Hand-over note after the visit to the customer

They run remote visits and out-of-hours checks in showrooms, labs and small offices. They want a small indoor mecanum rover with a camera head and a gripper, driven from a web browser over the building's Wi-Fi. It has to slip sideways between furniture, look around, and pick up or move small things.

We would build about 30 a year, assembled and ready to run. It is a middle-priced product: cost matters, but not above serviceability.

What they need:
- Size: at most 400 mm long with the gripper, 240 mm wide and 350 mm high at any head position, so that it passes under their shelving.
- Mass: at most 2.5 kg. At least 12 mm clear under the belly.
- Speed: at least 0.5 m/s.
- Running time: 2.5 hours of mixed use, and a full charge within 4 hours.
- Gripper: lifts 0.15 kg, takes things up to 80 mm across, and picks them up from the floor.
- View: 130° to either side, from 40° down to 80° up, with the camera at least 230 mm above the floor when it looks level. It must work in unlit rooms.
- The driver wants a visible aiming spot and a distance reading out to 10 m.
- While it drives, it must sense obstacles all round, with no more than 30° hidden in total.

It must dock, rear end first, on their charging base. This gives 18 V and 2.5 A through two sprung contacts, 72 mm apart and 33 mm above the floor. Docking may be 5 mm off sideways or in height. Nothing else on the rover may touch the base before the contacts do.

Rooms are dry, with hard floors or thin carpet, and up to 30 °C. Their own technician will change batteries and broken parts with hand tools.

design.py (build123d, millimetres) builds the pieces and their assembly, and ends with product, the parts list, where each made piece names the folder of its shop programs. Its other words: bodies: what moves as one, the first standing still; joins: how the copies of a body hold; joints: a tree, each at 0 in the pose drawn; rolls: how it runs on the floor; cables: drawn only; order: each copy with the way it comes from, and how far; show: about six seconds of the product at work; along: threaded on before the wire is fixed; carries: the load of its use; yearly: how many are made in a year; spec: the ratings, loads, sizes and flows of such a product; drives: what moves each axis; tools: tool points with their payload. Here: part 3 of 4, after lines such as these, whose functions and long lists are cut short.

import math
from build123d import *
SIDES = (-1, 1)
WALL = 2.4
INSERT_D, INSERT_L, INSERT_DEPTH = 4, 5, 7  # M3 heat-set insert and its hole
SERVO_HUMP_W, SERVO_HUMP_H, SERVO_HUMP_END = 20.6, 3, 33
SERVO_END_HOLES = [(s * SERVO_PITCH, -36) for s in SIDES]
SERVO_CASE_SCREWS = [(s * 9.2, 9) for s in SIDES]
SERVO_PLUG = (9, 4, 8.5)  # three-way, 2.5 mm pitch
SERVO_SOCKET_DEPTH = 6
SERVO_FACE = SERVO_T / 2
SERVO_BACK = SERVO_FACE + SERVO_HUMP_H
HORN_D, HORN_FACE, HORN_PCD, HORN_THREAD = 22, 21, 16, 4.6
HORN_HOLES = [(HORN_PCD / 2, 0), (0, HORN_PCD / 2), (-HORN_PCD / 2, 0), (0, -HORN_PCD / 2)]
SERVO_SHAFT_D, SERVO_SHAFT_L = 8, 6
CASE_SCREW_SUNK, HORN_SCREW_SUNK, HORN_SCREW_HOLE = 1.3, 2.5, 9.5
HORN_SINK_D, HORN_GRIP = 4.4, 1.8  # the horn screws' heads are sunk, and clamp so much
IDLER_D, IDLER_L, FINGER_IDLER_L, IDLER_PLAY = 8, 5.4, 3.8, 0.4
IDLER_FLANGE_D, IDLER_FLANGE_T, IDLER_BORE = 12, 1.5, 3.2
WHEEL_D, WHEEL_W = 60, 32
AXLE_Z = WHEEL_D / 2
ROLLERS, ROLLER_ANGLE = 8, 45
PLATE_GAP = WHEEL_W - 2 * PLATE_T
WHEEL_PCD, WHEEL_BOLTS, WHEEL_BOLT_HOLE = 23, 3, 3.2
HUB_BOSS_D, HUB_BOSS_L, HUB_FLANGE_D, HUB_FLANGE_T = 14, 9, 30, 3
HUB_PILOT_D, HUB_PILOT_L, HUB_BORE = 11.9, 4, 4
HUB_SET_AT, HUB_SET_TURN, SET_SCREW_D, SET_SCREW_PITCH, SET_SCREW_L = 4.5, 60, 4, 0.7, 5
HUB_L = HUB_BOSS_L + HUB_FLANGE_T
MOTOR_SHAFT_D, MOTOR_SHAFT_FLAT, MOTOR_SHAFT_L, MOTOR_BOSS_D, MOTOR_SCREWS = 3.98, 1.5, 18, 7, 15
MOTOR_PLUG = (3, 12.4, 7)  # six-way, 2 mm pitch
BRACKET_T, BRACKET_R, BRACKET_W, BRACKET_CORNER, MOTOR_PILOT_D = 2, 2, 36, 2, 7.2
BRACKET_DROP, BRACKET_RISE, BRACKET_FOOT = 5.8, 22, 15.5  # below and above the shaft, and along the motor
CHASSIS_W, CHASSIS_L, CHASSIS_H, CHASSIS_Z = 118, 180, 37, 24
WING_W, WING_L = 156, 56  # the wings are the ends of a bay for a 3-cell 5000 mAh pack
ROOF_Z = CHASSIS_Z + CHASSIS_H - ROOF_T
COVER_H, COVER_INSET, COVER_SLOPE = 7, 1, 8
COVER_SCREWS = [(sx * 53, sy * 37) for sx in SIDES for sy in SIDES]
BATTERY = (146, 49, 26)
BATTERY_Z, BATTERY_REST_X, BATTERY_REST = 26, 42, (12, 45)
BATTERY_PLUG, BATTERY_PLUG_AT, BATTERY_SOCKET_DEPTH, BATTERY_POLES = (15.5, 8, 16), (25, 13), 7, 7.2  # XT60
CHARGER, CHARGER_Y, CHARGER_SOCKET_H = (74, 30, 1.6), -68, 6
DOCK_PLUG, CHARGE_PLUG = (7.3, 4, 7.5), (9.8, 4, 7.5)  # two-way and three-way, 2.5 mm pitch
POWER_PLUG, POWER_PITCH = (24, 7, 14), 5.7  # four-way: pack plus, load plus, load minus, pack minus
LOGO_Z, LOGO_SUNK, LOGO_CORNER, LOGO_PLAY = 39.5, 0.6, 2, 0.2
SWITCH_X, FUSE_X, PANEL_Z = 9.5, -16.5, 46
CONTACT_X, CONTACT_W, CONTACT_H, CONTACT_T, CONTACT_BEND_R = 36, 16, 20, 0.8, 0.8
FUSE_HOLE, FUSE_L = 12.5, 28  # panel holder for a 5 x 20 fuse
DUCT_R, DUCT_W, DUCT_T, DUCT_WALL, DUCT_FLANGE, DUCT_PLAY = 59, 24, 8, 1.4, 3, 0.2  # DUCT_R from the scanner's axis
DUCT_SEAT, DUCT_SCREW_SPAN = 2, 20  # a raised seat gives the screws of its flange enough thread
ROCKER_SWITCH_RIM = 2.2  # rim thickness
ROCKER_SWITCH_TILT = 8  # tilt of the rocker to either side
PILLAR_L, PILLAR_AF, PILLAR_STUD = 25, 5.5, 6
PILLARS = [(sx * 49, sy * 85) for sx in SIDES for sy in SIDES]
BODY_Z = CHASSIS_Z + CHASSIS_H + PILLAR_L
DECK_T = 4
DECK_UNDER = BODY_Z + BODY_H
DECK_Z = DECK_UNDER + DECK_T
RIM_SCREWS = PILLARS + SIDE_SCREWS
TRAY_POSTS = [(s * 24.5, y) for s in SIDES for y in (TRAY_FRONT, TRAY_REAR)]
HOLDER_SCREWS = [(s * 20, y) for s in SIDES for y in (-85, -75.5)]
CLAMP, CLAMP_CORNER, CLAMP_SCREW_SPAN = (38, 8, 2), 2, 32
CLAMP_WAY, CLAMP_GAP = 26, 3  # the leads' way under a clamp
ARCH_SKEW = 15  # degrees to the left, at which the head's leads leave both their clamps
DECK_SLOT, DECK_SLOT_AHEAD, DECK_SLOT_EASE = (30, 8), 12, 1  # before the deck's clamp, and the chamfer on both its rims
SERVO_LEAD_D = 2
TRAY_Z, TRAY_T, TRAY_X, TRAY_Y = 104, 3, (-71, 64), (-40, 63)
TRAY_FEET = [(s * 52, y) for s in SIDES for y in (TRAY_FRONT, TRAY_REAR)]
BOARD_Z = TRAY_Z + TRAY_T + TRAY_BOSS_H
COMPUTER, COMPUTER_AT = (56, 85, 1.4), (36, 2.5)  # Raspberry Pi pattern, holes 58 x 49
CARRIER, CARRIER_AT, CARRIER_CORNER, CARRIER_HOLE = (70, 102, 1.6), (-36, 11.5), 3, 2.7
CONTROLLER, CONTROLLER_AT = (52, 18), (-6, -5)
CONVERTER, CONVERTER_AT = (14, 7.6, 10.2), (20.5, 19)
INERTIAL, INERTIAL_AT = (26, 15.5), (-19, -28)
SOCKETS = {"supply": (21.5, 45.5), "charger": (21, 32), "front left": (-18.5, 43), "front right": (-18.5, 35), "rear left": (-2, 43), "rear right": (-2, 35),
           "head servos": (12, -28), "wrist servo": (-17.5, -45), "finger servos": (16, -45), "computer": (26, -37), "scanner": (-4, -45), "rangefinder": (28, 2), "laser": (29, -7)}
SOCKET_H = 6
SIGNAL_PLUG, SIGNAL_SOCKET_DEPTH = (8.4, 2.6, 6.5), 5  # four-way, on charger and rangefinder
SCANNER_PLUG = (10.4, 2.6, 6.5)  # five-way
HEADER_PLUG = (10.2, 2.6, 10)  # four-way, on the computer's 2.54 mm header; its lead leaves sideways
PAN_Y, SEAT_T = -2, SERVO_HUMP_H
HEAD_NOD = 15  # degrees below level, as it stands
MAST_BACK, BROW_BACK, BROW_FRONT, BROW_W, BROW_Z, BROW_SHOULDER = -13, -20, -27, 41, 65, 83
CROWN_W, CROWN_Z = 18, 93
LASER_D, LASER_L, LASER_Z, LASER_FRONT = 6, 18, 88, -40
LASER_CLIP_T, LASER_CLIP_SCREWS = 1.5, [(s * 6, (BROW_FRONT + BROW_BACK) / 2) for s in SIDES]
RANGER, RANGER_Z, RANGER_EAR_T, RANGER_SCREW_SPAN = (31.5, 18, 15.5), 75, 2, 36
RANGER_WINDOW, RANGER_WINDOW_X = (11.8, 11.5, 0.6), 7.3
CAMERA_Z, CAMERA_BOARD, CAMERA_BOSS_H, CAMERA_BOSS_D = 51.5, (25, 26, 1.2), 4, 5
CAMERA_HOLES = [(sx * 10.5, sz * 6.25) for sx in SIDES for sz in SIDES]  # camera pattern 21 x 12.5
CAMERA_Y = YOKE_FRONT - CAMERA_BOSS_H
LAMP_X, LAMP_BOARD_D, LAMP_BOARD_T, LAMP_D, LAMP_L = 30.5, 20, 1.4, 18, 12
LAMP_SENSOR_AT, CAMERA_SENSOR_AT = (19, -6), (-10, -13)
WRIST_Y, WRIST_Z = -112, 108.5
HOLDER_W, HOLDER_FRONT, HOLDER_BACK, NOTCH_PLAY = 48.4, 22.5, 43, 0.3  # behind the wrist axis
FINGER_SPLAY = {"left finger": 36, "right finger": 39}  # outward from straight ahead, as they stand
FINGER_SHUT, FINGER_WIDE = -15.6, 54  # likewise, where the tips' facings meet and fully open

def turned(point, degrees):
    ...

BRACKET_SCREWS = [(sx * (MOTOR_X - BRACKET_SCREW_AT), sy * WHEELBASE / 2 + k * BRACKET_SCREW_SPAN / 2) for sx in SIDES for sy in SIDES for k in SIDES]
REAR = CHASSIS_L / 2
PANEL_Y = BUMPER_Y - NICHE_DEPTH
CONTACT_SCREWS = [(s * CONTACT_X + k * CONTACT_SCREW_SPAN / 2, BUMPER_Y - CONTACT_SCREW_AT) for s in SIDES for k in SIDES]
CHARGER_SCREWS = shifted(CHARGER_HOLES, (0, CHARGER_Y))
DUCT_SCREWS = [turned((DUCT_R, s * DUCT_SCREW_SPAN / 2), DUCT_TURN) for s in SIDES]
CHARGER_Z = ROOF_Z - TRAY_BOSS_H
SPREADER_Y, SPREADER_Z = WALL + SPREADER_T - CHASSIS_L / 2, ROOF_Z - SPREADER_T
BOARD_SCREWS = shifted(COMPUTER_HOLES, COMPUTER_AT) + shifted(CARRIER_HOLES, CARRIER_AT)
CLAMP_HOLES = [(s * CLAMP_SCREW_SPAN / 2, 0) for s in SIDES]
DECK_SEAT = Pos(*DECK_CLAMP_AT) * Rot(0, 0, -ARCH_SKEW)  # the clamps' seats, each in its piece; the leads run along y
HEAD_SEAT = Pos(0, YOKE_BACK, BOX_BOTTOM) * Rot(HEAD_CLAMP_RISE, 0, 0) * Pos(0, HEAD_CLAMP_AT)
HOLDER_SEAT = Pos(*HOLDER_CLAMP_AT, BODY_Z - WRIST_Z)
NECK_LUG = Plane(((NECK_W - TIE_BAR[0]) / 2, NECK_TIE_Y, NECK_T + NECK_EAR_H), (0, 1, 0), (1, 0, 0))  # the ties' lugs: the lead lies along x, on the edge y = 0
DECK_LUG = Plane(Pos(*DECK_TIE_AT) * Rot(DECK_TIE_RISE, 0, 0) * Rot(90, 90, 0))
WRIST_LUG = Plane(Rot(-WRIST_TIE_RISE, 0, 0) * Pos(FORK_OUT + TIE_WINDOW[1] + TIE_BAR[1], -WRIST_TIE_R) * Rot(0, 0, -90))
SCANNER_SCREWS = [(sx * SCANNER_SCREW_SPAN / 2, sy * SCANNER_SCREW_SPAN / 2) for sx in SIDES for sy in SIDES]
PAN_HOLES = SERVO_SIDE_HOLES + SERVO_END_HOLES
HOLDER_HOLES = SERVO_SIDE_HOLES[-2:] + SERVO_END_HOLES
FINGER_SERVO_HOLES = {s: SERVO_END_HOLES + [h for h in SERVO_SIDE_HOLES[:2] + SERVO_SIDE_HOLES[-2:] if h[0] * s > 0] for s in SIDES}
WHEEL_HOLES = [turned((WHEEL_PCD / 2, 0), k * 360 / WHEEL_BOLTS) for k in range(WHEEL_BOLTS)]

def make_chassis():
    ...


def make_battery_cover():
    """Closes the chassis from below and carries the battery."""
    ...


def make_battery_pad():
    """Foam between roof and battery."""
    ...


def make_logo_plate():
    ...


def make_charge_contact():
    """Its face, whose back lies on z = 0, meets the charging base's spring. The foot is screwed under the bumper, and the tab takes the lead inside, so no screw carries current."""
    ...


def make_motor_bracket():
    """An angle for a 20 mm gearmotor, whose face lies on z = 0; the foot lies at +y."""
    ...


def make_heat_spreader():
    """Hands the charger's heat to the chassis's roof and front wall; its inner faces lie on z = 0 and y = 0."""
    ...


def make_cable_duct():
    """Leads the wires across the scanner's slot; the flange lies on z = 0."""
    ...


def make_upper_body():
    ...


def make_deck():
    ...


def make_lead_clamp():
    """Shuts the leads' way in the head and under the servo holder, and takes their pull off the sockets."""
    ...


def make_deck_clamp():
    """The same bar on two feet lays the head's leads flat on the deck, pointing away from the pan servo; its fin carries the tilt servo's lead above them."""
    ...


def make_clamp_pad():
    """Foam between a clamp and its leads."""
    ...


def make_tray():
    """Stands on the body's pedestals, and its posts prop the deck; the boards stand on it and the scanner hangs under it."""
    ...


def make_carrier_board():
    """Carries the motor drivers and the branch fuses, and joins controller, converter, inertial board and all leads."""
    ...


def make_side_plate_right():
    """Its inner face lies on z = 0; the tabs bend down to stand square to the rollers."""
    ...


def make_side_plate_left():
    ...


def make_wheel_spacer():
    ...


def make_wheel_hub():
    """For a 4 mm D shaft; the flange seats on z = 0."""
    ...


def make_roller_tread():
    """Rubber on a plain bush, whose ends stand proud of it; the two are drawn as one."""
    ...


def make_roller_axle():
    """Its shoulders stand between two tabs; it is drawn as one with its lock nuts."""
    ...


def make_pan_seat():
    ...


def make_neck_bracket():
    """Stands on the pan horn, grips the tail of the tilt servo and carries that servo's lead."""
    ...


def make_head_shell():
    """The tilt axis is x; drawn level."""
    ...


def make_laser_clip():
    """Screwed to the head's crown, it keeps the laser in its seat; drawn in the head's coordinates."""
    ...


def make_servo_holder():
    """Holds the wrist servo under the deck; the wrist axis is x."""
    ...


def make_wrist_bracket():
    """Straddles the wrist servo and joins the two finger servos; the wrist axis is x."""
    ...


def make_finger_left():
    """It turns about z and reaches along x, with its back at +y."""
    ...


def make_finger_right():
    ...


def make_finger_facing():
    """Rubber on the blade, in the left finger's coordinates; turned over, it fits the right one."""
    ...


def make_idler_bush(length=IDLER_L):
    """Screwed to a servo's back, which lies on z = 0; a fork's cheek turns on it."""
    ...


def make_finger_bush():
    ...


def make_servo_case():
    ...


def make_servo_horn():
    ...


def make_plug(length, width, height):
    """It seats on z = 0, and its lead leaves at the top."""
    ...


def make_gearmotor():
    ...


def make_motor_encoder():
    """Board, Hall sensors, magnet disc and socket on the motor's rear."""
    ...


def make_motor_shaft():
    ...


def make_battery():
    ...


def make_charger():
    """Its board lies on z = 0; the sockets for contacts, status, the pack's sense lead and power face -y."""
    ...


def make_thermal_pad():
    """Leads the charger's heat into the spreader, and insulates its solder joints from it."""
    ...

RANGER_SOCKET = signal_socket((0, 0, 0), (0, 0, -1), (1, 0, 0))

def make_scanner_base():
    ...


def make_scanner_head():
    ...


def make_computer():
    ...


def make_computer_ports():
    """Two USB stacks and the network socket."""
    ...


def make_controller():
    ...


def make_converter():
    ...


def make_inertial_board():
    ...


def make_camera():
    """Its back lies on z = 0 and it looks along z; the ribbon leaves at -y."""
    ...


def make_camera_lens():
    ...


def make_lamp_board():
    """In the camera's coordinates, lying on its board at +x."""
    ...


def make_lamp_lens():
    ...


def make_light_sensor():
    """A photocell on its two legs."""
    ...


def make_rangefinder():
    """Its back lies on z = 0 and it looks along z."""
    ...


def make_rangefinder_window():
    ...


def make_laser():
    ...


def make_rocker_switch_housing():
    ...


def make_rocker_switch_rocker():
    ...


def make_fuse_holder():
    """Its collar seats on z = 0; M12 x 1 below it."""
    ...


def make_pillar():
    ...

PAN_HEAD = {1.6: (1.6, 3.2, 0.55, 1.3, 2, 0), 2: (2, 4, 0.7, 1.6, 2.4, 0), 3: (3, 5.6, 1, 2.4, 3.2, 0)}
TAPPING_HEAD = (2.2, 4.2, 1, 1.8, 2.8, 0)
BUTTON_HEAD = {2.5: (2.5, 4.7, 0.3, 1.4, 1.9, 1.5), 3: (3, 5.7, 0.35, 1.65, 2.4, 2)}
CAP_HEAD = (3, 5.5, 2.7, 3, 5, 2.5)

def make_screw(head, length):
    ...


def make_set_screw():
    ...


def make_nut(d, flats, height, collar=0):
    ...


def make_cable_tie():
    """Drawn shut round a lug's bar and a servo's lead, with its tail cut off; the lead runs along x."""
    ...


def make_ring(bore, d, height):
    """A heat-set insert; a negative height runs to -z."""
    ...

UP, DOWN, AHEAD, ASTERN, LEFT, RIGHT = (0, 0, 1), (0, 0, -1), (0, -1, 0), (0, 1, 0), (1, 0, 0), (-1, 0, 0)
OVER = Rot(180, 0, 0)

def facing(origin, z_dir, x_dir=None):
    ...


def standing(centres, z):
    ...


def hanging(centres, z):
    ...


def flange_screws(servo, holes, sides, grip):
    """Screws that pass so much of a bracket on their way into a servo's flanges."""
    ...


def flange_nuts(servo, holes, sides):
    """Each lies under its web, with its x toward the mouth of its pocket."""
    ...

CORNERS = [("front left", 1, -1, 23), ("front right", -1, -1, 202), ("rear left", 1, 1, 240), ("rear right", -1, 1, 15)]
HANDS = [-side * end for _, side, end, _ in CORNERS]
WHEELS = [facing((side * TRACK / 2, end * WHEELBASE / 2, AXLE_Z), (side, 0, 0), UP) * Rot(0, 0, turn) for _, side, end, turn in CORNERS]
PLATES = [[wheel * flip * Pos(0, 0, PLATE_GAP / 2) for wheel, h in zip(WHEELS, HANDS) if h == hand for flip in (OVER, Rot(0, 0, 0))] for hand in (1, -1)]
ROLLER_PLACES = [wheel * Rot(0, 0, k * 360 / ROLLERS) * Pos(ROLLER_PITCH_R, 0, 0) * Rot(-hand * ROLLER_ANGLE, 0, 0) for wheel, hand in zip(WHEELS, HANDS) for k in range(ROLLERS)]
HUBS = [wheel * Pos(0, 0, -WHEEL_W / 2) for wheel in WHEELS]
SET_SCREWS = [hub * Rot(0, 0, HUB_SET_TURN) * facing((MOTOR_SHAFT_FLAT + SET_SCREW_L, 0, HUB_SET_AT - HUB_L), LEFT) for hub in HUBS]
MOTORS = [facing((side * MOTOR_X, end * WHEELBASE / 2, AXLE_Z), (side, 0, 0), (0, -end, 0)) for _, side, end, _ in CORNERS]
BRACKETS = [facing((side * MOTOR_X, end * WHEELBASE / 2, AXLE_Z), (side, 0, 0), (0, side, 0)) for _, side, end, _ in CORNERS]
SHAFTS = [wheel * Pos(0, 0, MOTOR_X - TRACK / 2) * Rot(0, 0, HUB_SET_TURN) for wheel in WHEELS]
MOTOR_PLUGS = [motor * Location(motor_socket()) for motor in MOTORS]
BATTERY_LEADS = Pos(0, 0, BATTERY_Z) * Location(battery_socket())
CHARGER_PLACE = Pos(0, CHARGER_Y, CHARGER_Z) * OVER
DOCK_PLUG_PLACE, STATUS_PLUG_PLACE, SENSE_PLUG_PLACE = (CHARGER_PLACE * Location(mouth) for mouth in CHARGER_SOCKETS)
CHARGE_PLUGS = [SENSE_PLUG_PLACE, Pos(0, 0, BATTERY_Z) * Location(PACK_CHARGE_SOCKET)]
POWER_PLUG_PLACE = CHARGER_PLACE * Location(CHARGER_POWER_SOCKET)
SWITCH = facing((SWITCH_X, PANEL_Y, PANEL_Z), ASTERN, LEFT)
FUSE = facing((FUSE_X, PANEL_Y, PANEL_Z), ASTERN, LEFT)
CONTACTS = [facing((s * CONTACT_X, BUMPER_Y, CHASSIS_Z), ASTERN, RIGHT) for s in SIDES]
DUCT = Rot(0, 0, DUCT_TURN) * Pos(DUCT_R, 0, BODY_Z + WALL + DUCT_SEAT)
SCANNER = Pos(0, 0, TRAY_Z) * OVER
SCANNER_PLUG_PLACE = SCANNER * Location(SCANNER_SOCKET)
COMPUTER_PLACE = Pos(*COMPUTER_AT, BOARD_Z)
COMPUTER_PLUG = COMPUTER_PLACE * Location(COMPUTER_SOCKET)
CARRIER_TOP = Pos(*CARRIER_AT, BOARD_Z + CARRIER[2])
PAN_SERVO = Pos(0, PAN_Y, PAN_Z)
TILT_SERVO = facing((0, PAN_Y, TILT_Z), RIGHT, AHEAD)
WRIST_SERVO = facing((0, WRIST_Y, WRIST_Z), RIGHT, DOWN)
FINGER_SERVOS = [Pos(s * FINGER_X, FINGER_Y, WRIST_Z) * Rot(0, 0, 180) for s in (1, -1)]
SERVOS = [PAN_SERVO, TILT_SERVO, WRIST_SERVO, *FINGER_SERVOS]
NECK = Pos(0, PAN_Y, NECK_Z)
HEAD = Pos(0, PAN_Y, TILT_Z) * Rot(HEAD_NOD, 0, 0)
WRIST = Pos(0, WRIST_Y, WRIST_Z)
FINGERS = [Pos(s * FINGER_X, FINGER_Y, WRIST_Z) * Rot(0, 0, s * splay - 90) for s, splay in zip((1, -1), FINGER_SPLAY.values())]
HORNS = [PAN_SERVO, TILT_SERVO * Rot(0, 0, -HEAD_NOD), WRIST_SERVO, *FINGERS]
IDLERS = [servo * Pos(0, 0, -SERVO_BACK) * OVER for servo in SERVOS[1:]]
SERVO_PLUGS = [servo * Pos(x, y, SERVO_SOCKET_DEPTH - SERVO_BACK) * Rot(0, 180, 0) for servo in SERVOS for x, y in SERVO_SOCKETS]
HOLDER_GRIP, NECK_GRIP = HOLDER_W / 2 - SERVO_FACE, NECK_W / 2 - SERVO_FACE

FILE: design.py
FLANGE_NUTS = [*flange_nuts(PAN_SERVO, PAN_HOLES, [-1]), *flange_nuts(PAN_SERVO, SERVO_END_HOLES, [1]), *flange_nuts(TILT_SERVO, SERVO_END_HOLES, SIDES), *flange_nuts(WRIST_SERVO, HOLDER_HOLES, SIDES),
               *flange_nuts(FINGER_SERVOS[0], FINGER_SERVO_HOLES[1], SIDES), *flange_nuts(FINGER_SERVOS[1], FINGER_SERVO_HOLES[-1], SIDES)]

# In the head
CAMERA = HEAD * facing((0, CAMERA_Y, CAMERA_Z), AHEAD, LEFT)
LAMPS = [CAMERA * Pos(0, 0, CAMERA_BOARD[2]) * Rot(0, 0, turn) for turn in (0, 180)]
RANGER_PLACE = HEAD * facing((0, BROW_FRONT, RANGER_Z), AHEAD, LEFT)
SIGNAL_PLUGS = [STATUS_PLUG_PLACE, RANGER_PLACE * Location(RANGER_SOCKET)]
LASER = HEAD * facing((0, LASER_FRONT + LASER_L, LASER_Z), AHEAD, LEFT)

# Clamps under the holder, in the head and on the deck, each with z toward its leads; ties on neck, hand and deck clamp
ON_DECK = Pos(0, 0, DECK_Z) * DECK_SEAT
CLAMPS = [WRIST * HOLDER_SEAT, HEAD * HEAD_SEAT, ON_DECK * Pos(0, 0, CLAMP_GAP) * OVER]
CLAMP_SCREWS = [clamp * at for clamp in CLAMPS for at in hanging(CLAMP_HOLES, -CLAMP[2])]
TIES = [NECK * Location(NECK_LUG), WRIST * Location(WRIST_LUG), ON_DECK * Location(DECK_LUG)]


def copies(piece, places):
    return [place * piece for place in places]


if __name__ == "__main__":
    insert = make_ring(3, INSERT_D, -INSERT_L)
    m2_nut, m3_lock_nut, sensor = make_nut(2, 4, 1.6), make_nut(3, 5.5, 2.4, 1.6), make_light_sensor()
    m2x6, m2x8, m2x12 = (make_screw(PAN_HEAD[2], length) for length in (6, 8, 12))
    m3x6, m3x8, m3x10, m3x12 = (make_screw(BUTTON_HEAD[3], length) for length in (6, 8, 10, 12))
    tapping = make_screw(TAPPING_HEAD, 6.5)
    servo_case, servo_horn = make_servo_case(), make_servo_horn()

    assembly = Compound(children=[
        Pos(0, 0, CHASSIS_Z) * make_chassis(),  # Chassis-1
        Pos(0, 0, CHASSIS_Z - COVER_H) * make_battery_cover(),  # Battery cover-1
        Pos(0, 0, BATTERY_Z) * make_battery(),  # Battery-1
        BATTERY_LEADS * make_plug(*BATTERY_PLUG),  # Battery plug-1
        *copies(make_battery_pad(), hanging([(s * BATTERY_REST_X, 0) for s in SIDES], ROOF_Z)),  # Battery pad
        facing((LOGO_SUNK - WING_W / 2, 0, LOGO_Z), RIGHT, AHEAD) * make_logo_plate(),  # Logo plate-1
        *copies(insert, hanging(COVER_SCREWS, CHASSIS_Z) + hanging(BRACKET_SCREWS, AXLE_Z + BRACKET_RISE)),  # Chassis insert
        *copies(m3x12, hanging(COVER_SCREWS, CHASSIS_Z - COVER_H)),  # Cover screw
        SWITCH * make_rocker_switch_housing(),  # Switch housing-1
        SWITCH * make_rocker_switch_rocker(),  # Switch rocker-1
        FUSE * make_fuse_holder(),  # Fuse holder-1
        FUSE * Pos(0, 0, REAR - WALL - PANEL_Y) * OVER * make_nut(12, 14, 2.5),  # Fuse holder nut-1
        *copies(make_charge_contact(), CONTACTS),  # Charge contact
        *copies(tapping, hanging(CONTACT_SCREWS, CHASSIS_Z - CONTACT_T)),  # Contact screw
        Pos(0, SPREADER_Y, SPREADER_Z) * make_heat_spreader(),  # Heat spreader-1
        Pos(0, CHARGER_Y, SPREADER_Z) * OVER * make_thermal_pad(),  # Thermal pad-1
        CHARGER_PLACE * make_charger(),  # Charger-1
        *copies(tapping, hanging(CHARGER_SCREWS, CHARGER_Z - CHARGER[2])),  # Charger screw
        DOCK_PLUG_PLACE * make_plug(*DOCK_PLUG),  # Dock plug-1
        *copies(make_plug(*CHARGE_PLUG), CHARGE_PLUGS),  # Charge plug
        POWER_PLUG_PLACE * make_plug(*POWER_PLUG),  # Power plug-1

        *copies(make_motor_bracket(), BRACKETS),  # Motor bracket
        *copies(m3x6, hanging(BRACKET_SCREWS, AXLE_Z + BRACKET_RISE - BRACKET_T)),  # Bracket screw
        *copies(make_gearmotor(), MOTORS),  # Gearmotor
        *copies(make_motor_encoder(), MOTORS),  # Motor encoder
        *copies(make_motor_shaft(), SHAFTS),  # Motor shaft
        *copies(make_plug(MOTOR_PLUG[1], MOTOR_PLUG[0], MOTOR_PLUG[2]), MOTOR_PLUGS),  # Motor plug
        *copies(make_screw(BUTTON_HEAD[2.5], 6), [motor * Pos(s * MOTOR_SCREWS / 2, 0, BRACKET_T) for motor in MOTORS for s in SIDES]),  # Motor screw

        *copies(make_wheel_hub(), HUBS),  # Wheel hub
        *copies(make_set_screw(), SET_SCREWS),  # Set screw
        *copies(make_side_plate_right(), PLATES[0]),  # Side plate right
        *copies(make_side_plate_left(), PLATES[1]),  # Side plate left
        *copies(make_wheel_spacer(), [wheel * Pos(0, 0, -PLATE_GAP / 2) for wheel in WHEELS]),  # Wheel spacer
        *copies(make_screw(CAP_HEAD, 40), [wheel * at for wheel in WHEELS for at in standing(WHEEL_HOLES, WHEEL_W / 2)]),  # Wheel bolt
        *copies(m3_lock_nut, [hub * Rot(0, 0, k * 360 / WHEEL_BOLTS) * facing((WHEEL_PCD / 2, 0, -HUB_FLANGE_T), DOWN, ASTERN) for hub in HUBS for k in range(WHEEL_BOLTS)]),  # Wheel nut
        *copies(make_roller_tread(), ROLLER_PLACES),  # Roller tread
        *copies(make_roller_axle(), ROLLER_PLACES),  # Roller axle

        *copies(make_pillar(), standing(PILLARS, BODY_Z - PILLAR_L)),  # Pillar
        *copies(m3x8, hanging(PILLARS, ROOF_Z)),  # Pillar screw
        Pos(0, 0, BODY_Z) * make_upper_body(),  # Upper body-1
        *copies(insert, standing(RIM_SCREWS, DECK_UNDER) + standing(TRAY_FEET, TRAY_Z) + hanging(PILLARS, BODY_Z)),  # Body insert
        DUCT * make_cable_duct(),  # Cable duct-1
        *copies(tapping, standing(DUCT_SCREWS, BODY_Z + WALL + DUCT_SEAT + DUCT_WALL)),  # Duct screw
        Pos(0, 0, DECK_UNDER) * make_deck(),  # Deck-1
        *copies(m3x8, standing(RIM_SCREWS + TRAY_POSTS + HOLDER_SCREWS, DECK_Z)),  # Deck screw
        *copies(make_lead_clamp(), [clamp * OVER for clamp in CLAMPS[:2]]),  # Lead clamp
        ON_DECK * make_deck_clamp(),  # Deck clamp-1
        *copies(make_clamp_pad(), CLAMPS),  # Clamp pad
        *copies(tapping, CLAMP_SCREWS[:4]),  # Clamp screw
        *copies(make_screw(TAPPING_HEAD, 9.5), CLAMP_SCREWS[4:]),  # Deck clamp screw
        *copies(make_cable_tie(), TIES),  # Cable tie

        Pos(0, 0, TRAY_Z) * make_tray(),  # Tray-1
        *copies(insert, standing(TRAY_POSTS, DECK_UNDER)),  # Tray insert
        *copies(m3x8, standing(TRAY_FEET, TRAY_Z + TRAY_T)),  # Tray screw

        SCANNER * make_scanner_base(),  # Scanner base-1
        SCANNER * make_scanner_head(),  # Scanner head-1
        *copies(m3x8, standing(SCANNER_SCREWS, TRAY_Z + TRAY_T)),  # Scanner screw
        SCANNER_PLUG_PLACE * make_plug(*SCANNER_PLUG),  # Scanner plug-1
        COMPUTER_PLACE * make_computer(),  # Computer-1
        COMPUTER_PLACE * make_computer_ports(),  # Computer ports-1
        COMPUTER_PLUG * make_plug(*HEADER_PLUG),  # Header plug-1
        Pos(*CARRIER_AT, BOARD_Z) * make_carrier_board(),  # Carrier board-1
        CARRIER_TOP * Pos(*CONTROLLER_AT) * make_controller(),  # Controller-1
        CARRIER_TOP * Pos(*CONVERTER_AT) * make_converter(),  # Converter-1
        CARRIER_TOP * Pos(*INERTIAL_AT) * make_inertial_board(),  # Inertial board-1
        *copies(tapping, standing(BOARD_SCREWS[:4], BOARD_Z + COMPUTER[2]) + standing(BOARD_SCREWS[4:], BOARD_Z + CARRIER[2])),  # Board screw

        *copies(servo_case, SERVOS[:2] + SERVOS[3:]),  # Servo case
        WRIST_SERVO * servo_case,  # Wrist servo case-1
        *copies(servo_horn, HORNS[:2] + HORNS[3:]),  # Servo horn
        HORNS[2] * servo_horn,  # Wrist servo horn-1
        *copies(make_screw(PAN_HEAD[1.6], 4), [servo * at for servo in SERVOS for at in standing(SERVO_CASE_SCREWS, SERVO_FACE - CASE_SCREW_SUNK)]),  # Case screw
        *copies(m3x6, [horn * Pos(0, 0, HORN_FACE - HORN_SCREW_SUNK) for horn in HORNS]),  # Horn centre screw
        *copies(m2x6, [horn * at for horn in HORNS for at in standing(HORN_HOLES, HORN_FACE + HORN_GRIP)]),  # Horn screw
        *copies(make_plug(*SERVO_PLUG), SERVO_PLUGS),  # Servo plug
        *copies(m2_nut, FLANGE_NUTS),  # Flange nut
        *copies(make_idler_bush(), IDLERS[:2]),  # Idler bush
        *copies(m3x12, [idler * Pos(0, 0, IDLER_L + IDLER_FLANGE_T) for idler in IDLERS[:2]]),  # Idler screw
        *copies(make_finger_bush(), IDLERS[2:]),  # Finger bush
        *copies(m3x10, [idler * Pos(0, 0, FINGER_IDLER_L + IDLER_FLANGE_T) for idler in IDLERS[2:]]),  # Finger bush screw

        Pos(0, PAN_Y, DECK_Z) * make_pan_seat(),  # Pan seat-1
        *copies(m2x12, flange_screws(PAN_SERVO, PAN_HOLES, [-1], SEAT_T + DECK_T)),  # Pan screw
        *copies(make_screw(PAN_HEAD[2], 4), flange_screws(PAN_SERVO, SERVO_END_HOLES, [1], 0)),  # Pan top screw
        NECK * make_neck_bracket(),  # Neck bracket-1
        *copies(m2x8, flange_screws(TILT_SERVO, SERVO_END_HOLES, SIDES, NECK_GRIP)),  # Neck screw
        HEAD * make_head_shell(),  # Head shell-1
        CAMERA * make_camera(),  # Camera-1
        CAMERA * make_camera_lens(),  # Camera lens-1
        CAMERA * Pos(*CAMERA_SENSOR_AT, CAMERA_BOARD[2]) * sensor,  # Camera sensor-1
        *copies(make_lamp_board(), LAMPS),  # Lamp board
        *copies(make_lamp_lens(), [lamp * Pos(LAMP_X, 0, LAMP_BOARD_T) for lamp in LAMPS]),  # Lamp lens
        *copies(sensor, [lamp * Pos(*LAMP_SENSOR_AT, LAMP_BOARD_T) for lamp in LAMPS]),  # Lamp sensor
        *copies(make_screw(TAPPING_HEAD, 8), [CAMERA * at for at in standing(CAMERA_HOLES, CAMERA_BOARD[2] + LAMP_BOARD_T)]),  # Camera screw
        RANGER_PLACE * make_rangefinder(),  # Rangefinder-1
        *copies(make_rangefinder_window(), [RANGER_PLACE * Pos(s * RANGER_WINDOW_X, 0, RANGER[1] - 2 * RANGER_WINDOW[2]) for s in SIDES]),  # Rangefinder window
        *copies(tapping, [RANGER_PLACE * Pos(s * RANGER_SCREW_SPAN / 2, 0, RANGER_EAR_T) for s in SIDES]),  # Rangefinder screw
        LASER * make_laser(),  # Laser-1
        HEAD * make_laser_clip(),  # Laser clip-1
        *copies(tapping, [HEAD * at for at in standing(LASER_CLIP_SCREWS, CROWN_Z + LASER_CLIP_T)]),  # Laser clip screw
        *copies(make_plug(*SIGNAL_PLUG), SIGNAL_PLUGS),  # Signal plug

        WRIST * make_servo_holder(),  # Servo holder-1
        *copies(insert, standing(HOLDER_SCREWS, DECK_UNDER)),  # Holder insert
        *copies(m2x12, flange_screws(WRIST_SERVO, HOLDER_HOLES, SIDES, HOLDER_GRIP)),  # Holder screw
        WRIST * make_wrist_bracket(),  # Wrist bracket-1
        *copies(m2x8, [at for servo, s in zip(FINGER_SERVOS, (1, -1)) for at in flange_screws(servo, FINGER_SERVO_HOLES[s], SIDES, SERVO_HUMP_H)]),  # Wrist screw
        FINGERS[0] * make_finger_left(),  # Finger left-1
        FINGERS[1] * make_finger_right(),  # Finger right-1
        *copies(make_finger_facing(), [FINGERS[0], FINGERS[1] * OVER]),  # Finger facing
    ])


# ---------------------------------------------------------------- The product


def named(piece, count=1, after=0):
    return [f"{piece}-{after + k + 1}" for k in range(count)]


def share(piece, each, k):
    """The k-th lot of so many copies."""
    return named(piece, each, each * k)


def spot(place, point=(0, 0, 0)):
    return [round(v, 3) for v in (place * Pos(*point)).position]


def heading(place, way=UP):
    return [round(v, 5) for v in (place * Pos(*way)).position - place.position]


def made(name, material, finish):
    return {name: {"folder": name.lower().replace(" ", "_"), "material": material, "finish": finish}}


def unit(bought, material, finish, grams, threads=()):
    return {"bought": bought, "material": material, "finish": finish, "grams": grams, **({"threads": list(threads)} if threads else {})}


def thread(d, pitch, centre, z0, z1, male=False):
    return {"male": male, "d": d, "pitch": pitch, "from": [*centre, z0], "to": [*centre, z1]}


def stainless(size, *names):
    return {name: {"bought": size, "finish": "stainless steel"} for name in names}


SERVO_STALL, WRIST_STALL, PAYLOAD_KG = 1.5, 1.8, 0.15  # N m at 12 V, twice; in the fingers
BLACK, SERVO_BLACK = "#2e3135 plastic", "#1e2023 plastic"
SERVO_UNIT = "serial bus servo AX-12A, 12 V 1.5 A, 1.5 N m, 254:1, potentiometer feedback"
WRIST_UNIT = "serial bus servo AX-18A, 12 V 2.2 A, 1.8 N m, 254:1, potentiometer feedback"
MOTOR_UNIT = "gear motor 20 mm, 12 V 1.6 A, 63:1, 223 rpm, with Hall encoder"
WHEEL_UNIT = "mecanum wheel 60 x 32 with eight rubber rollers and aluminium side plates, from a set of two left and two right"
SCANNER_UNIT = "360 degree laser scanner 76 x 41, 5 V 0.5 A, with its motor"
COMPUTER_UNIT = "single-board computer 85 x 56 with Wi-Fi, 5 V 4 W"
CAMERA_UNIT = "day and night fisheye camera module, 3.3 V 0.8 W, 15-way ribbon"
LAMP_UNIT = "infrared lamp module 3.3 V 1 W with light sensor, fed by the camera through the pads that its screws clamp"
RANGER_UNIT = "single-beam rangefinder 12 m, 5 V 0.6 W"
SWITCH_UNIT = "rectangular rocker switch 31 x 25, cut-out 28.5 x 22, 1-pole, 16 A"
FUSE_UNIT = "panel fuse holder M12, 16 A, with a 5 x 20 quick-acting ceramic fuse, 16 A"

PIECES = {
    **{name: entry for piece in ("Chassis", "Battery cover", "Upper body", "Deck", "Cable duct", "Lead clamp", "Deck clamp", "Tray", "Pan seat", "Head shell", "Laser clip", "Servo holder", "Wrist bracket", "Finger left", "Finger right")
       for name, entry in made(piece, "PETG", BLACK).items()},
    **made("Neck bracket", "PETG", "white plastic"),
    **made("Logo plate", "PETG", "light grey plastic"),
    **made("Battery pad", "foam", "black foam"),
    **made("Clamp pad", "foam", "black foam"),
    **made("Charge contact", "brass C260", "brass"),
    **made("Motor bracket", "aluminium 5052-H32", "aluminium"),
    **made("Heat spreader", "aluminium 5052-H32", "aluminium"),
    **made("Idler bush", "acetal (POM)", "black plastic"),
    **made("Finger bush", "acetal (POM)", "black plastic"),
    **made("Carrier board", "FR4", "green plastic"),
    **made("Wheel hub", "aluminium 6061-T6", "aluminium"),
    "Side plate right": unit(WHEEL_UNIT, "aluminium", "aluminium", 5.7),
    "Side plate left": unit(WHEEL_UNIT, "aluminium", "aluminium", 5.7),
    "Wheel spacer": unit(WHEEL_UNIT, "acetal", "white plastic", 28),
    "Roller tread": unit(WHEEL_UNIT, "rubber", "black rubber", 2.9),
    "Roller axle": unit(WHEEL_UNIT, "stainless steel", "stainless steel", 2.2),
    "Servo case": unit(SERVO_UNIT, "pa6, glass-filled", SERVO_BLACK, 51, [thread(3, 0.5, (0, 0), -SERVO_BACK, SERVO_SOCKET_DEPTH - SERVO_BACK),
                                                                          *[thread(1.6, 0.35, at, SERVO_FACE - CASE_SCREW_SUNK, SERVO_FACE - SERVO_SHAFT_L) for at in SERVO_CASE_SCREWS]]),
    "Servo horn": unit(SERVO_UNIT, "pa6, glass-filled", SERVO_BLACK, 3, [thread(3, 0.5, (0, 0), HORN_FACE - HORN_SCREW_SUNK, HORN_FACE - HORN_SCREW_HOLE), *[thread(2, 0.4, at, HORN_FACE, HORN_FACE - HORN_THREAD) for at in HORN_HOLES]]),
    "Servo plug": unit("keyed crimp plug, 3-way, 2.5 mm, 3 A", "pa66", "black plastic", 0.3),
    "Gearmotor": unit(MOTOR_UNIT, "steel", "zinc steel", 43, [thread(2.5, 0.45, (s * MOTOR_SCREWS / 2, 0), 0, -5) for s in SIDES]),
    "Motor encoder": unit(MOTOR_UNIT, "FR4", "green plastic", 2),
    "Motor shaft": unit(MOTOR_UNIT, "steel", "steel", 2),
    "Motor plug": unit("keyed crimp plug, 6-way, 2 mm, 2 A", "pa66", "white plastic", 0.3),
    "Signal plug": unit("keyed crimp plug, 4-way, 2 mm, 2 A", "pa66", "white plastic", 0.2),
    "Scanner plug": unit("keyed crimp plug, 5-way, 2 mm, 2 A", "pa66", "white plastic", 0.3),
    "Dock plug": unit("keyed crimp plug XH, 2-way, 2.5 mm, 3 A", "pa66", "white plastic", 0.2),
    "Charge plug": unit("keyed crimp plug XH, 3-way, 2.5 mm, 3 A", "pa66", "white plastic", 0.3),
    "Header plug": unit("insulation-displacement plug, 4-way, 2.54 mm, 4 A", "pa66", "red plastic", 0.3),
    "Battery": unit("hard-cased lithium battery pack 3S 11.1 V 5000 mAh with 20 A protection board, balancer, XT60 socket and a three-pole sense socket with its thermistor", "lithium cells in an ABS case", "blue plastic", 380),
    "Battery plug": unit("keyed power plug XT60, 2-way, 30 A", "pa66", "yellow plastic", 3.5),
    "Charger": unit("power-path lithium charger module for 3 cells, 15 to 24 V in, 3 A out to load and pack, 20 A from pack to load, 2 A charge to 12.6 V, "
                    "ends at 0.2 A in the pack's own shunt, 6 h timer, thermistor input, status and enable lines, reverse blocking", "FR4", "green plastic", 26),
    "Thermal pad": unit("soft insulating thermal gap pad 60 x 30 x 3, adhesive on one face", "silicone rubber", "grey rubber", 14),
    "Power plug": unit("keyed crimp power plug, 4-way, 5.7 mm, 23 A", "pa66", "black plastic", 3),
    "Finger facing": unit("self-adhesive rubber pad 47 x 24 x 1, two corners rounded to 4, cut to order", "rubber", "black rubber", 1.4),
    "Cable tie": unit("black nylon cable tie, 100 long and 2.5 wide, 80 N", "pa66", "black plastic", 0.12),
    "Scanner base": unit(SCANNER_UNIT, "ABS", "black plastic", 120, [thread(3, 0.5, at, 0, 6) for at in SCANNER_SCREWS]),
    "Scanner head": unit(SCANNER_UNIT, "ABS", "#1c1418 plastic", 70),
    "Computer": unit(COMPUTER_UNIT, "FR4", "green plastic", 28),
    "Computer ports": unit(COMPUTER_UNIT, "steel", "nickel", 17),
    "Controller": unit("32-bit microcontroller module, Maple Mini pattern, 3.3 V 0.2 W", "FR4", "blue plastic", 7),
    "Converter": unit("potted step-down converter module, 5 V 3 A", "epoxy", "black plastic", 2.6),
    "Inertial board": unit("nine-axis inertial sensor module, I2C, 3.3 V", "FR4", "blue plastic", 2),
    "Camera": unit(CAMERA_UNIT, "FR4", "#141517 plastic", 11),
    "Camera lens": unit(CAMERA_UNIT, "glass", "#2b2630 plastic", 0.15),
    "Camera sensor": unit(CAMERA_UNIT, "epoxy", "#a03040 plastic", 0.1),
    "Lamp board": unit(LAMP_UNIT, "aluminium", "#141517 paint", 2.5),
    "Lamp lens": {**unit(LAMP_UNIT, "acrylic", "#3c3e44 plastic", 2), "inside": "chrome"},
    "Lamp sensor": unit(LAMP_UNIT, "epoxy", "#a03040 plastic", 0.1),
    "Rangefinder": unit(RANGER_UNIT, "ABS", "#45474c plastic", 4.6),
    "Rangefinder window": unit(RANGER_UNIT, "PC", "#17171c plastic", 0.2),
    "Laser": unit("laser module 6 x 18, 1 mW, class 2, 5 V", "brass", "brass", 2.5),
    "Switch housing": unit(SWITCH_UNIT, "pa66", "black plastic", 9.4),
    "Switch rocker": unit(SWITCH_UNIT, "pa66", "black plastic", 3.1),
    "Fuse holder": unit(FUSE_UNIT, "bakelite", "black plastic", 6, [thread(12, 1, (0, 0), 0, -9, male=True)]),
    "Fuse holder nut": unit("panel nut M12 x 1, 14 across flats", "brass", "nickel", 1.2, [thread(12, 1, (0, 0), 0, 2.5)]),
    "Pillar": unit("male-female hexagon standoff M3 x 25 + 6, 5.5 across flats, black brass", "brass", "#34373b paint", 5,
                   [thread(3, 0.5, (0, 0), 0, 8), thread(3, 0.5, (0, 0), PILLAR_L, PILLAR_L + PILLAR_STUD, male=True)]),
    **{name: {"bought": "INSERT M3x5"} for name in ("Chassis insert", "Body insert", "Tray insert", "Holder insert")},
    **stainless("ISO7380 M3x6", "Bracket screw", "Horn centre screw"),
    **stainless("ISO7380 M3x8", "Deck screw", "Pillar screw", "Scanner screw", "Tray screw"),
    **stainless("ISO7380 M3x10", "Finger bush screw"),
    **stainless("ISO7380 M3x12", "Cover screw", "Idler screw"),
    **stainless("ISO7380 M2.5x6", "Motor screw"),
    **stainless("ISO7045 M1.6x4", "Case screw"),
    **stainless("ISO7045 M2x4", "Pan top screw"),
    **stainless("ISO7045 M2x6", "Horn screw"),
    **stainless("ISO7045 M2x8", "Neck screw", "Wrist screw"),
    **stainless("ISO7045 M2x12", "Pan screw", "Holder screw"),
    **stainless("ISO4762 M3x40", "Wheel bolt"),
    **stainless("ISO4026 M4x5", "Set screw"),
    **stainless("TAPPING 2.2x6.5", "Board screw", "Clamp screw", "Contact screw", "Charger screw", "Duct screw"),
    **stainless("TAPPING 2.2x9.5", "Deck clamp screw"),
    "Rangefinder screw": {"bought": "TAPPING 2.2x6.5", "finish": "blackened steel"},
    "Laser clip screw": {"bought": "TAPPING 2.2x6.5", "finish": "blackened steel"},
    "Camera screw": {"bought": "TAPPING 2.2x8", "finish": "blackened steel"},
    **stainless("ISO4032 M2", "Flange nut"),
    **stainless("ISO10511 M3", "Wheel nut"),
}
PIECES |= {f"Wrist servo {part}": {**PIECES[f"Servo {part}"], "bought": WRIST_UNIT} for part in ("case", "horn")}  # the same outside
PIECES["Wheel hub"]["threads"] = [{"male": False, "d": SET_SCREW_D, "pitch": SET_SCREW_PITCH, **{end: [*turned((r, 0), HUB_SET_TURN), HUB_SET_AT - HUB_L] for end, r in (("from", HUB_BOSS_D / 2), ("to", HUB_BORE / 2))}}]

WHEEL_NAMES = [f"wheel {name}" for name, *_ in CORNERS]
PLATE_NAMES = [share("Side plate right" if hand > 0 else "Side plate left", 2, HANDS[:k].count(hand)) for k, hand in enumerate(HANDS)]
SERVO_JOINTS = ["pan", "tilt", "wrist", "left finger", "right finger"]
SERVO_CASES, SERVO_HORNS = ([*named(f"Servo {part}", 2), f"Wrist servo {part}-1", *named(f"Servo {part}", 2, 2)] for part in ("case", "horn"))
SERVO_NUTS = [named("Flange nut", count, after) for count, after in ((12, 0), (4, 12), (8, 16), (8, 24), (8, 32))]
SERVO_LEADS = [named("Servo plug", count, after) for count, after in ((2, 0), (1, 2), (1, 3), (2, 4), (1, 6))]
SENSORS = ["Signal plug-2", "Camera-1", "Camera lens-1", "Camera sensor-1", "Rangefinder-1", "Laser-1", "Laser clip-1", *named("Laser clip screw", 2), *named("Camera screw", 4),
           *[copy for piece in ("Lamp board", "Lamp lens", "Lamp sensor", "Rangefinder window", "Rangefinder screw") for copy in named(piece, 2)]]
IDLER_PARTS = {**{k: [f"Idler bush-{k}", f"Idler screw-{k}"] for k in (1, 2)}, **{k: [f"Finger bush-{k - 2}", f"Finger bush screw-{k - 2}"] for k in (3, 4)}}


def on_case(k):
    return [SERVO_CASES[k], *share("Case screw", 2, k), *SERVO_NUTS[k], *SERVO_LEADS[k], *IDLER_PARTS[k]]


def on_horn(k):
    return [SERVO_HORNS[k], f"Horn centre screw-{k + 1}", *share("Horn screw", 4, k)]


BODIES = {
    "base": ["Chassis-1"],
    **{name: [*PLATE_NAMES[k], *[copy for piece, each in (("Motor shaft", 1), ("Wheel hub", 1), ("Set screw", 1), ("Wheel spacer", 1), ("Wheel bolt", WHEEL_BOLTS), ("Wheel nut", WHEEL_BOLTS),
                                                          ("Roller axle", ROLLERS)) for copy in share(piece, each, k)]] for k, name in enumerate(WHEEL_NAMES)},
    **{f"roller {k + 1}": [f"Roller tread-{k + 1}"] for k in range(len(ROLLER_PLACES))},
    "neck": ["Neck bracket-1", "Cable tie-1", *named("Neck screw", 4), *on_horn(0), *on_case(1)],
    "head": ["Head shell-1", "Lead clamp-2", "Clamp pad-2", *share("Clamp screw", 2, 1), *SENSORS, *on_horn(1)],
    "hand": ["Wrist bracket-1", "Cable tie-2", *named("Wrist screw", 16), *on_horn(2), *on_case(3), *on_case(4)],
    "left finger": ["Finger left-1", "Finger facing-1", *on_horn(3)],
    "right finger": ["Finger right-1", "Finger facing-2", *on_horn(4)],
    "scanner": ["Scanner head-1"],
    "rocker": ["Switch rocker-1"],
}


def hinge(name, on, moves, place, axis, **more):
    return {"name": name, "type": "hinge", "on": on, "moves": moves, "at": spot(place), "axis": list(axis), **more}


JOINTS = [
    *[hinge(name, "base", name, wheel, LEFT) for name, wheel in zip(WHEEL_NAMES, WHEELS)],
    hinge("pan", "base", "neck", NECK, UP, range=[-150, 150]),
    hinge("tilt", "neck", "head", HEAD, RIGHT, range=[HEAD_NOD - 45, HEAD_NOD + 90]),
    hinge("wrist", "base", "hand", WRIST, RIGHT, range=[-45, 45]),
    *[hinge(name, "hand", name, finger, axis, range=[FINGER_SHUT - splay, FINGER_WIDE - splay]) for (name, splay), finger, axis in zip(FINGER_SPLAY.items(), FINGERS, (UP, DOWN))],
    hinge("scanner", "base", "scanner", SCANNER, UP),
    hinge("switch", "base", "rocker", SWITCH * Pos(0, 0, ROCKER_SWITCH_RIM / 2), heading(SWITCH, ASTERN), range=[0, 2 * ROCKER_SWITCH_TILT], holds_by=["Switch housing-1", "Switch rocker-1"]),  # by the over-centre spring inside
    *[hinge(f"roller {k + 1}", WHEEL_NAMES[k // ROLLERS], f"roller {k + 1}", roller, heading(roller)) for k, roller in enumerate(ROLLER_PLACES)],
]

INSERTS = (("Chassis insert", 12, "Chassis-1"), ("Body insert", 16, "Upper body-1"), ("Tray insert", 4, "Tray-1"), ("Holder insert", 4, "Servo holder-1"))
CHARGER_PLUGS = ["Dock plug-1", "Signal plug-1", "Charge plug-1", "Power plug-1"]
CLAMP_NAMES = {"holder clamp": "Lead clamp-1", "head clamp": "Lead clamp-2", "deck clamp": "Deck clamp-1"}
MODULES = ["Controller-1", "Converter-1", "Inertial board-1"]
PLUGS = [*[(plug, SERVO_CASES[k]) for k, plugs in enumerate(SERVO_LEADS) for plug in plugs], *zip(named("Motor plug", 4), named("Motor encoder", 4)),
         ("Header plug-1", "Computer-1"), ("Scanner plug-1", "Scanner base-1"), ("Signal plug-2", "Rangefinder-1"), ("Battery plug-1", "Battery-1"), ("Charge plug-2", "Battery-1"),
         *[(plug, "Charger-1") for plug in CHARGER_PLUGS]]
# Set screws, motor screws, bracket screws, pillars and flange nuts take a threadlocker that spares plastics; it has no join here
JOINS = [
    *[[copy, holder, "press"] for piece, count, holder in INSERTS for copy in named(piece, count)],  # melted in, and held by their knurl
    *[[plug, device, "press"] for plug, device in PLUGS],  # held by their contact springs and friction latches
    *[[module, "Carrier board-1", "solder"] for module in MODULES],
    *[[copy, "Chassis-1", "glue"] for copy in ("Battery pad-1", "Battery pad-2", "Logo plate-1", "Heat spreader-1")],
    ["Thermal pad-1", "Heat spreader-1", "glue"],
    *[[f"Finger facing-{n}", f"Finger {side}-1", "glue"] for n, side in enumerate(("left", "right"), 1)],
    *[[f"Clamp pad-{n}", clamp, "glue"] for n, clamp in enumerate(CLAMP_NAMES.values(), 1)],
    *[[f"Cable tie-{n}", lug, "tie"] for n, lug in enumerate(("Neck bracket-1", "Wrist bracket-1", "Deck clamp-1"), 1)],
    ["Switch housing-1", "Chassis-1", "snap"],
    # These come joined, as parts of bought units
    *[[f"Lamp {part}-{n}", f"Lamp board-{n}", how] for n in (1, 2) for part, how in (("lens", "glue"), ("sensor", "solder"))],
    *[[copy, "Rangefinder-1", "glue"] for copy in named("Rangefinder window", 2)],
    ["Camera lens-1", "Camera-1", "glue"],
    ["Camera sensor-1", "Camera-1", "solder"],
    ["Computer ports-1", "Computer-1", "solder"],
]


def put(names, way=None, travel=20):
    return {"put": [names] if isinstance(names, str) else names, **({"from": list(way), "travel": travel} if way else {})}


def group(name, *steps):
    return {"group": name, "steps": list(steps)}


def wheel_steps(k):
    out, back = heading(WHEELS[k]), heading(WHEELS[k], DOWN)
    wheel = [*PLATE_NAMES[k], f"Wheel spacer-{k + 1}", *share("Roller axle", ROLLERS, k), *share("Roller tread", ROLLERS, k)]
    return [
        group(WHEEL_NAMES[k], put(wheel), put(f"Wheel hub-{k + 1}", back), put(share("Wheel bolt", WHEEL_BOLTS, k), out, 45), put(share("Wheel nut", WHEEL_BOLTS, k), back)),
        group(f"motor {k + 1}", put([f"Gearmotor-{k + 1}", f"Motor encoder-{k + 1}", f"Motor shaft-{k + 1}"]), put(f"Motor plug-{k + 1}", heading(MOTOR_PLUGS[k])),
              put(f"Motor bracket-{k + 1}", out, 40), put(share("Motor screw", 2, k), out)),
    ]


def servo_steps(k):
    out, back = heading(SERVOS[k]), heading(SERVOS[k], DOWN)
    return group(f"{SERVO_JOINTS[k]} servo", put([SERVO_CASES[k], SERVO_HORNS[k]]), put([f"Horn centre screw-{k + 1}", *share("Case screw", 2, k)], out),
                 *[put(nut, heading(FLANGE_NUTS[int(nut.rpartition("-")[2]) - 1], LEFT), 10) for nut in SERVO_NUTS[k]], put(SERVO_LEADS[k], back))


def fork_steps(k, link, way):
    """A fork slides over its servo until the cradle stops on the horn; then come the horn screws and the idler."""
    out, back = heading(SERVOS[k]), heading(SERVOS[k], DOWN)
    bush, screw = IDLER_PARTS[k]
    return [put(link, way, 50), put(share("Horn screw", 4, k), out), put(bush, back), put(screw, back)]


LOOK = heading(HEAD, AHEAD)
ORDER = [
    *[step for k in range(4) for step in wheel_steps(k)],
    *[servo_steps(k) for k in range(5)],
    group("body", put("Upper body-1"), put(named("Body insert", 12), UP, 40), put(named("Body insert", 4, 12), DOWN), put(named("Pillar", 4), DOWN)),
    group("carrier", put("Carrier board-1"), put(MODULES, UP)),
    group("tray", put("Tray-1"), put(named("Tray insert", 4), UP), put(["Scanner base-1", "Scanner head-1"], DOWN), put(named("Scanner screw", 4), UP),
          put(["Computer-1", "Computer ports-1"], UP, 30), put("@carrier", UP, 30), put(named("Board screw", 8), UP, 30),
          put("Header plug-1", UP), put("Scanner plug-1", heading(SCANNER_PLUG_PLACE))),
    group("holder", put("Servo holder-1"), put(named("Holder insert", 4), UP), put("@wrist servo", AHEAD, 30), put(named("Holder screw", 4), LEFT), put(named("Holder screw", 4, 4), RIGHT)),
    *[group(name, put(clamp), put(f"Clamp pad-{k + 1}", heading(CLAMPS[k]))) for k, (name, clamp) in enumerate(CLAMP_NAMES.items())],
    # The sensors' leads are laid through the head's tunnel as each goes in, and clamped last
    group("head", put("Head shell-1"), put("Laser-1", LOOK, 25), put("Laser clip-1", LOOK, 25), put(named("Laser clip screw", 2), heading(HEAD)), put(["Rangefinder-1", *named("Rangefinder window", 2)], LOOK, 25), put(named("Rangefinder screw", 2), LOOK, 30),
          put(["Camera-1", "Camera lens-1", "Camera sensor-1"], LOOK, 30),
          *[put([f"Lamp {part}-{n}" for part in ("board", "lens", "sensor")], heading(lamp, LEFT), 25) for n, lamp in enumerate(LAMPS, 1)],
          put(named("Camera screw", 4), LOOK, 35), put("Signal plug-2", heading(SIGNAL_PLUGS[1]), 25), put("@head clamp", heading(CLAMPS[1], DOWN)), put(share("Clamp screw", 2, 1), heading(CLAMPS[1], DOWN))),
    *[group(f"{side} finger", put(f"Finger {side}-1"), put(f"Finger facing-{n}", heading(finger, way))) for n, (side, finger, way) in enumerate(zip(("left", "right"), FINGERS, (AHEAD, ASTERN)), 1)],
    group("hand", put("Wrist bracket-1"), put("@left finger servo", AHEAD, 45), put("@right finger servo", AHEAD, 45),
          put(share("Wrist screw", 4, 0) + share("Wrist screw", 4, 2), DOWN), put(share("Wrist screw", 4, 1) + share("Wrist screw", 4, 3), UP),
          *fork_steps(3, "@left finger", heading(FINGERS[0], LEFT)), *fork_steps(4, "@right finger", heading(FINGERS[1], LEFT))),
    # Turret and hand are built on the loose deck; then their leads are drawn to their free lengths, clamped and tied
    group("deck", put("Deck-1"), put("Pan seat-1", UP), put("@pan servo", UP), put(named("Pan screw", len(PAN_HOLES)), DOWN), put(named("Pan top screw", 2), UP),
          put("@holder", DOWN), put(named("Deck screw", 4, 12), UP), *fork_steps(2, "@hand", AHEAD),
          put("Neck bracket-1", UP), put(named("Horn screw", 4), UP), put("@tilt servo", UP), put(named("Neck screw", 2), LEFT), put(named("Neck screw", 2, 2), RIGHT),
          *fork_steps(1, "@head", heading(HEAD)),
          put("@holder clamp", DOWN), put(share("Clamp screw", 2, 0), DOWN), put("@deck clamp", UP), put(named("Deck clamp screw", 2), UP), {"put": named("Cable tie", 3), "in_place": "tied"}),
    group("charger", put("Charger-1"), put(CHARGER_PLUGS, ASTERN)),
    group("battery", put("Battery-1"), put("Battery plug-1", ASTERN), put("Charge plug-2", AHEAD)),
    put("Chassis-1"), put(named("Chassis insert", 12), DOWN, 40), put(named("Battery pad", 2), DOWN, 40), put("Logo plate-1", RIGHT),
    put("@body", UP), put(named("Pillar screw", 4), DOWN, 45), put("Cable duct-1", UP, 75), put(named("Duct screw", 2), UP, 50),
    put("Fuse holder-1", ASTERN, 40), {"put": ["Fuse holder nut-1"], "path": [[0, -28, 0], [0, 0, -40]]}, put(["Switch housing-1", "Switch rocker-1"], ASTERN, 40),
    put(named("Charge contact", 2), ASTERN, 25), put(named("Contact screw", 4), DOWN),
    put("Heat spreader-1", DOWN, 40), put("Thermal pad-1", DOWN, 40), put("@charger", DOWN, 40), put(named("Charger screw", 4), DOWN, 40),
    *[put(f"@motor {k + 1}", DOWN, 40) for k in range(4)], put(named("Bracket screw", 8), DOWN, 45),
    *[step for k, name in enumerate(WHEEL_NAMES) for step in (put(f"@{name}", heading(WHEELS[k]), 25), put(f"Set screw-{k + 1}", heading(SET_SCREWS[k])))],
    put("@tray", UP, 80), put(named("Tray screw", 4), UP, 40),
    # The deck's leads are plugged in while it stands 80 above the body, which their service loops allow; then it is lowered
    put("@deck", UP, 80), put(named("Deck screw", 12), UP),
    put("@battery", DOWN, 45), put("Battery cover-1", DOWN, 30), put(named("Cover screw", 4), DOWN),
]


def lead(d, finish, *corners):
    """A cable through corners, each (x, y, z) on the base or (body, (x, y, z)), rounded to three diameters."""
    stops = [(c[0], Vector(*c[1])) if isinstance(c[0], str) else ("base", Vector(*c)) for c in corners]
    ways = [(b - a).normalized() for (_, a), (_, b) in zip(stops, stops[1:])]
    through = [(*stops[0], ways[0])]
    for (body, corner), before, after in zip(stops[1:], ways, ways[1:]):
        reach = max(3.1 * d, 2.5) * math.tan(math.radians(before.get_angle(after)) / 2)
        through += [(body, corner - before * reach, before), (body, corner + after * reach, after)]
    through.append((*stops[-1], ways[-1]))
    return {"d": d, "finish": finish, "through": [[body, [round(v, 2) for v in at], [round(v, 4) for v in way]] for body, at, way in through]}


def free_between(first, stops, second):
    """Two held runs as one cable. Nothing holds it between them: the stops (body, place, point, way) only show how it stands at rest."""
    return {**first, "through": [*first["through"], *[[body, spot(place, at), heading(place, Vector(way).normalized())] for body, place, at, way in stops], *second["through"]]}


def socket(name, dx=0, top=None):
    """From under the deck down into one of the carrier board's sockets."""
    x, y, z = spot(CARRIER_TOP, (SOCKETS[name][0] + dx, SOCKETS[name][1], SOCKET_H))
    return (x, y, top or LOFT_Z), (x, y, z)


def duct(lane, z0, z1):
    """Up the duct, in which the leads lie side by side."""
    x, y, _ = spot(DUCT, (DUCT_LANES[lane], 0, 0))
    return (x, y, z0), (x, y, z1)


def to_duct(lane, x, z):
    """Across the chassis from x, and up the duct to under the tray."""
    foot, top = duct(lane, z, UNDER_TRAY_Z)
    return (x, foot[1], z), foot, top


def behind_tray(x, z):
    return (x, RISER_Y, UNDER_TRAY_Z), (x, RISER_Y, z)


def beside_tray(y, *over):
    """Up between tray and side wall, and in over the board as far as these x."""
    return (RISER_X, y, UNDER_TRAY_Z), (RISER_X, y, LOFT_Z), *[(x, y, LOFT_Z) for x in over]


def servo_plug(k, out=0):
    return spot(SERVO_PLUGS[k], (0, 0, SERVO_PLUG[2] + out))


def signal_plug(k, out=0):
    return spot(SIGNAL_PLUGS[k], (0, 0, SIGNAL_PLUG[2] + out))


def in_head(*points):
    return [("head", spot(HEAD, point)) for point in points]


def head_lead(d, finish, lane, start, *rest):
    """Through the head's tunnel and up under its clamp, in one free arch, 250 long, to the deck clamp, and down through the slot.
    The arch takes pan as twist and tilt as bend, and stays 7 or more off the pan servo over both ranges."""
    lift, across = max(d / 2, LEAD_LIFT), ON_DECK * Pos(lane, 0)
    out = CLAMPS[1] * Rot(0, 0, -ARCH_SKEW) * Pos(lane, 0, CLAMP_GAP - lift)
    inside = lead(d, finish, *start, *[("head", spot(out, (0, y, 0))) for y in (-CLAMP[1], CLAMP[1] / 2)])
    below = lead(d, finish, *[spot(across, (0, y, lift + z)) for y, z in DIVE], *rest)
    return free_between(inside, [(body, across, at, way) for body, at, way in ARCH], below)


def on_tie(k, along):
    """A point on the lead that a cable tie holds."""
    return spot(TIES[k], (along, SERVO_LEAD_D / 2, 0))


def under_holder(x, behind, y, z, name):
    """Through the clamp under the servo holder, up so far behind it, and in a service loop out to y, so that it lifts with the deck."""
    rise, end = WRIST_Y + HOLDER_BACK + behind, socket(name, top=z)
    return (x, rise, HAND_RUN_Z), (x, rise, z), (-68, rise, z), (-68, y, z), (end[0][0], y, z), *end


def from_charger(k):
    """From a pole of the power plug, up and astern over the battery."""
    pole, x = spot(POWER_PLUG_PLACE, ((k - 1.5) * POWER_PITCH, 0, POWER_PLUG[2])), POWER_LANES[k]
    return pole, (pole[0], pole[1] + 4, pole[2]), (x, -30, OVER_BATTERY_Z)


def motor_lead(k, lane, riser):
    """The front leads pass over the battery."""
    name, side, end, _ = CORNERS[k]
    start = spot(MOTOR_PLUGS[k], (0, 0, MOTOR_PLUG[2]))
    if end < 0:
        way = [(start[0], -40, AXLE_Z), (start[0], -40, OVER_BATTERY_Z), (start[0], BATTERY[1] / 2 + 6, OVER_BATTERY_Z), *to_duct(lane, start[0], PANEL_Z + 4)]
    else:
        y, (foot, top) = 37 - 2 * side, duct(lane, PANEL_Z + 2, UNDER_TRAY_Z)
        way = [(start[0], y, AXLE_Z), (foot[0] - 4 - 2 * side, y, AXLE_Z), (foot[0] - 1 - side, foot[1] - 3, PANEL_Z - 7), foot, top]
    return lead(2.6, "grey plastic", start, *way, *riser, *socket(name))


# The leads' ways
LOFT_Z, LOW_LOFT_Z, HAND_RUN_Z = DECK_UNDER - 3.2, 123.4, BODY_Z + CLAMP_GAP - SERVO_LEAD_D / 2  # two levels under the deck, and under the servo holder
UNDER_TRAY_Z, RISER_X, RISER_Y, OVER_BATTERY_Z, SAG_Z = 98, -74.5, 79, ROOF_Z - 3, 22.5  # the battery's leads sag, so that it comes out 45 while plugged
DUCT_LANES = (-8.9, -6.2, -3.3, -0.4, 2.5, 5.4, 8.1)
POWER_LANES = (9.5, 14, 18.5, 23)  # over the battery, between a motor's lead and a pad
RIBBON_LANE, RANGER_LANE, LASER_LANE, LEAD_LIFT = -2, 7, 9, 0.5  # side by side under the clamps of head and deck

DIVE = ((CLAMP[1] / 2, 0), (2.5 - DECK_SLOT_AHEAD, 0), (-4 - DECK_SLOT_AHEAD, -8))  # under the deck clamp and through the slot
TILT_DROP, TILT_RUN_Z = spot(ON_DECK, (-12, -DECK_SLOT_AHEAD, 0))[:2], 121.4  # through the slot beside the ribbon, and under the sensors' leads
WRIST_LANE, FINGER_LANE = 14, 10  # under the servo holder
UNDER_HAND, BESIDE_HAND = 6.25, (33.4, -146)  # the fingers' leads turn so far under their plugs, and one climbs here to its tie
ARCH = (("head", (-5, 9, 144), ASTERN), ("neck", (-3, 68, 71), DOWN))  # its top and its back, from the deck clamp
TILT_LOOP = ("neck", ON_DECK, (-6.5, 40, 44), (-0.2, 0.5, -0.8))  # 110 free between its ties, inside the arch, and 6 or more off the pan servo
WRIST_LOOP = ("base", WRIST, (27, 2.5, -22.5), (-0.7, 0.4, -0.6))  # 66 free; its lowest point stays 8 or more above the scanner's beam, which lies at 73.5
RED, BLACK_WIRE = "red plastic", "black rubber"
PLUS, MINUS = (spot(BATTERY_LEADS, (s * BATTERY_POLES / 2, 0, BATTERY_PLUG[2])) for s in (1, -1))
FUSE_TABS = [spot(FUSE, (s * 3, 0, -FUSE_L)) for s in SIDES]
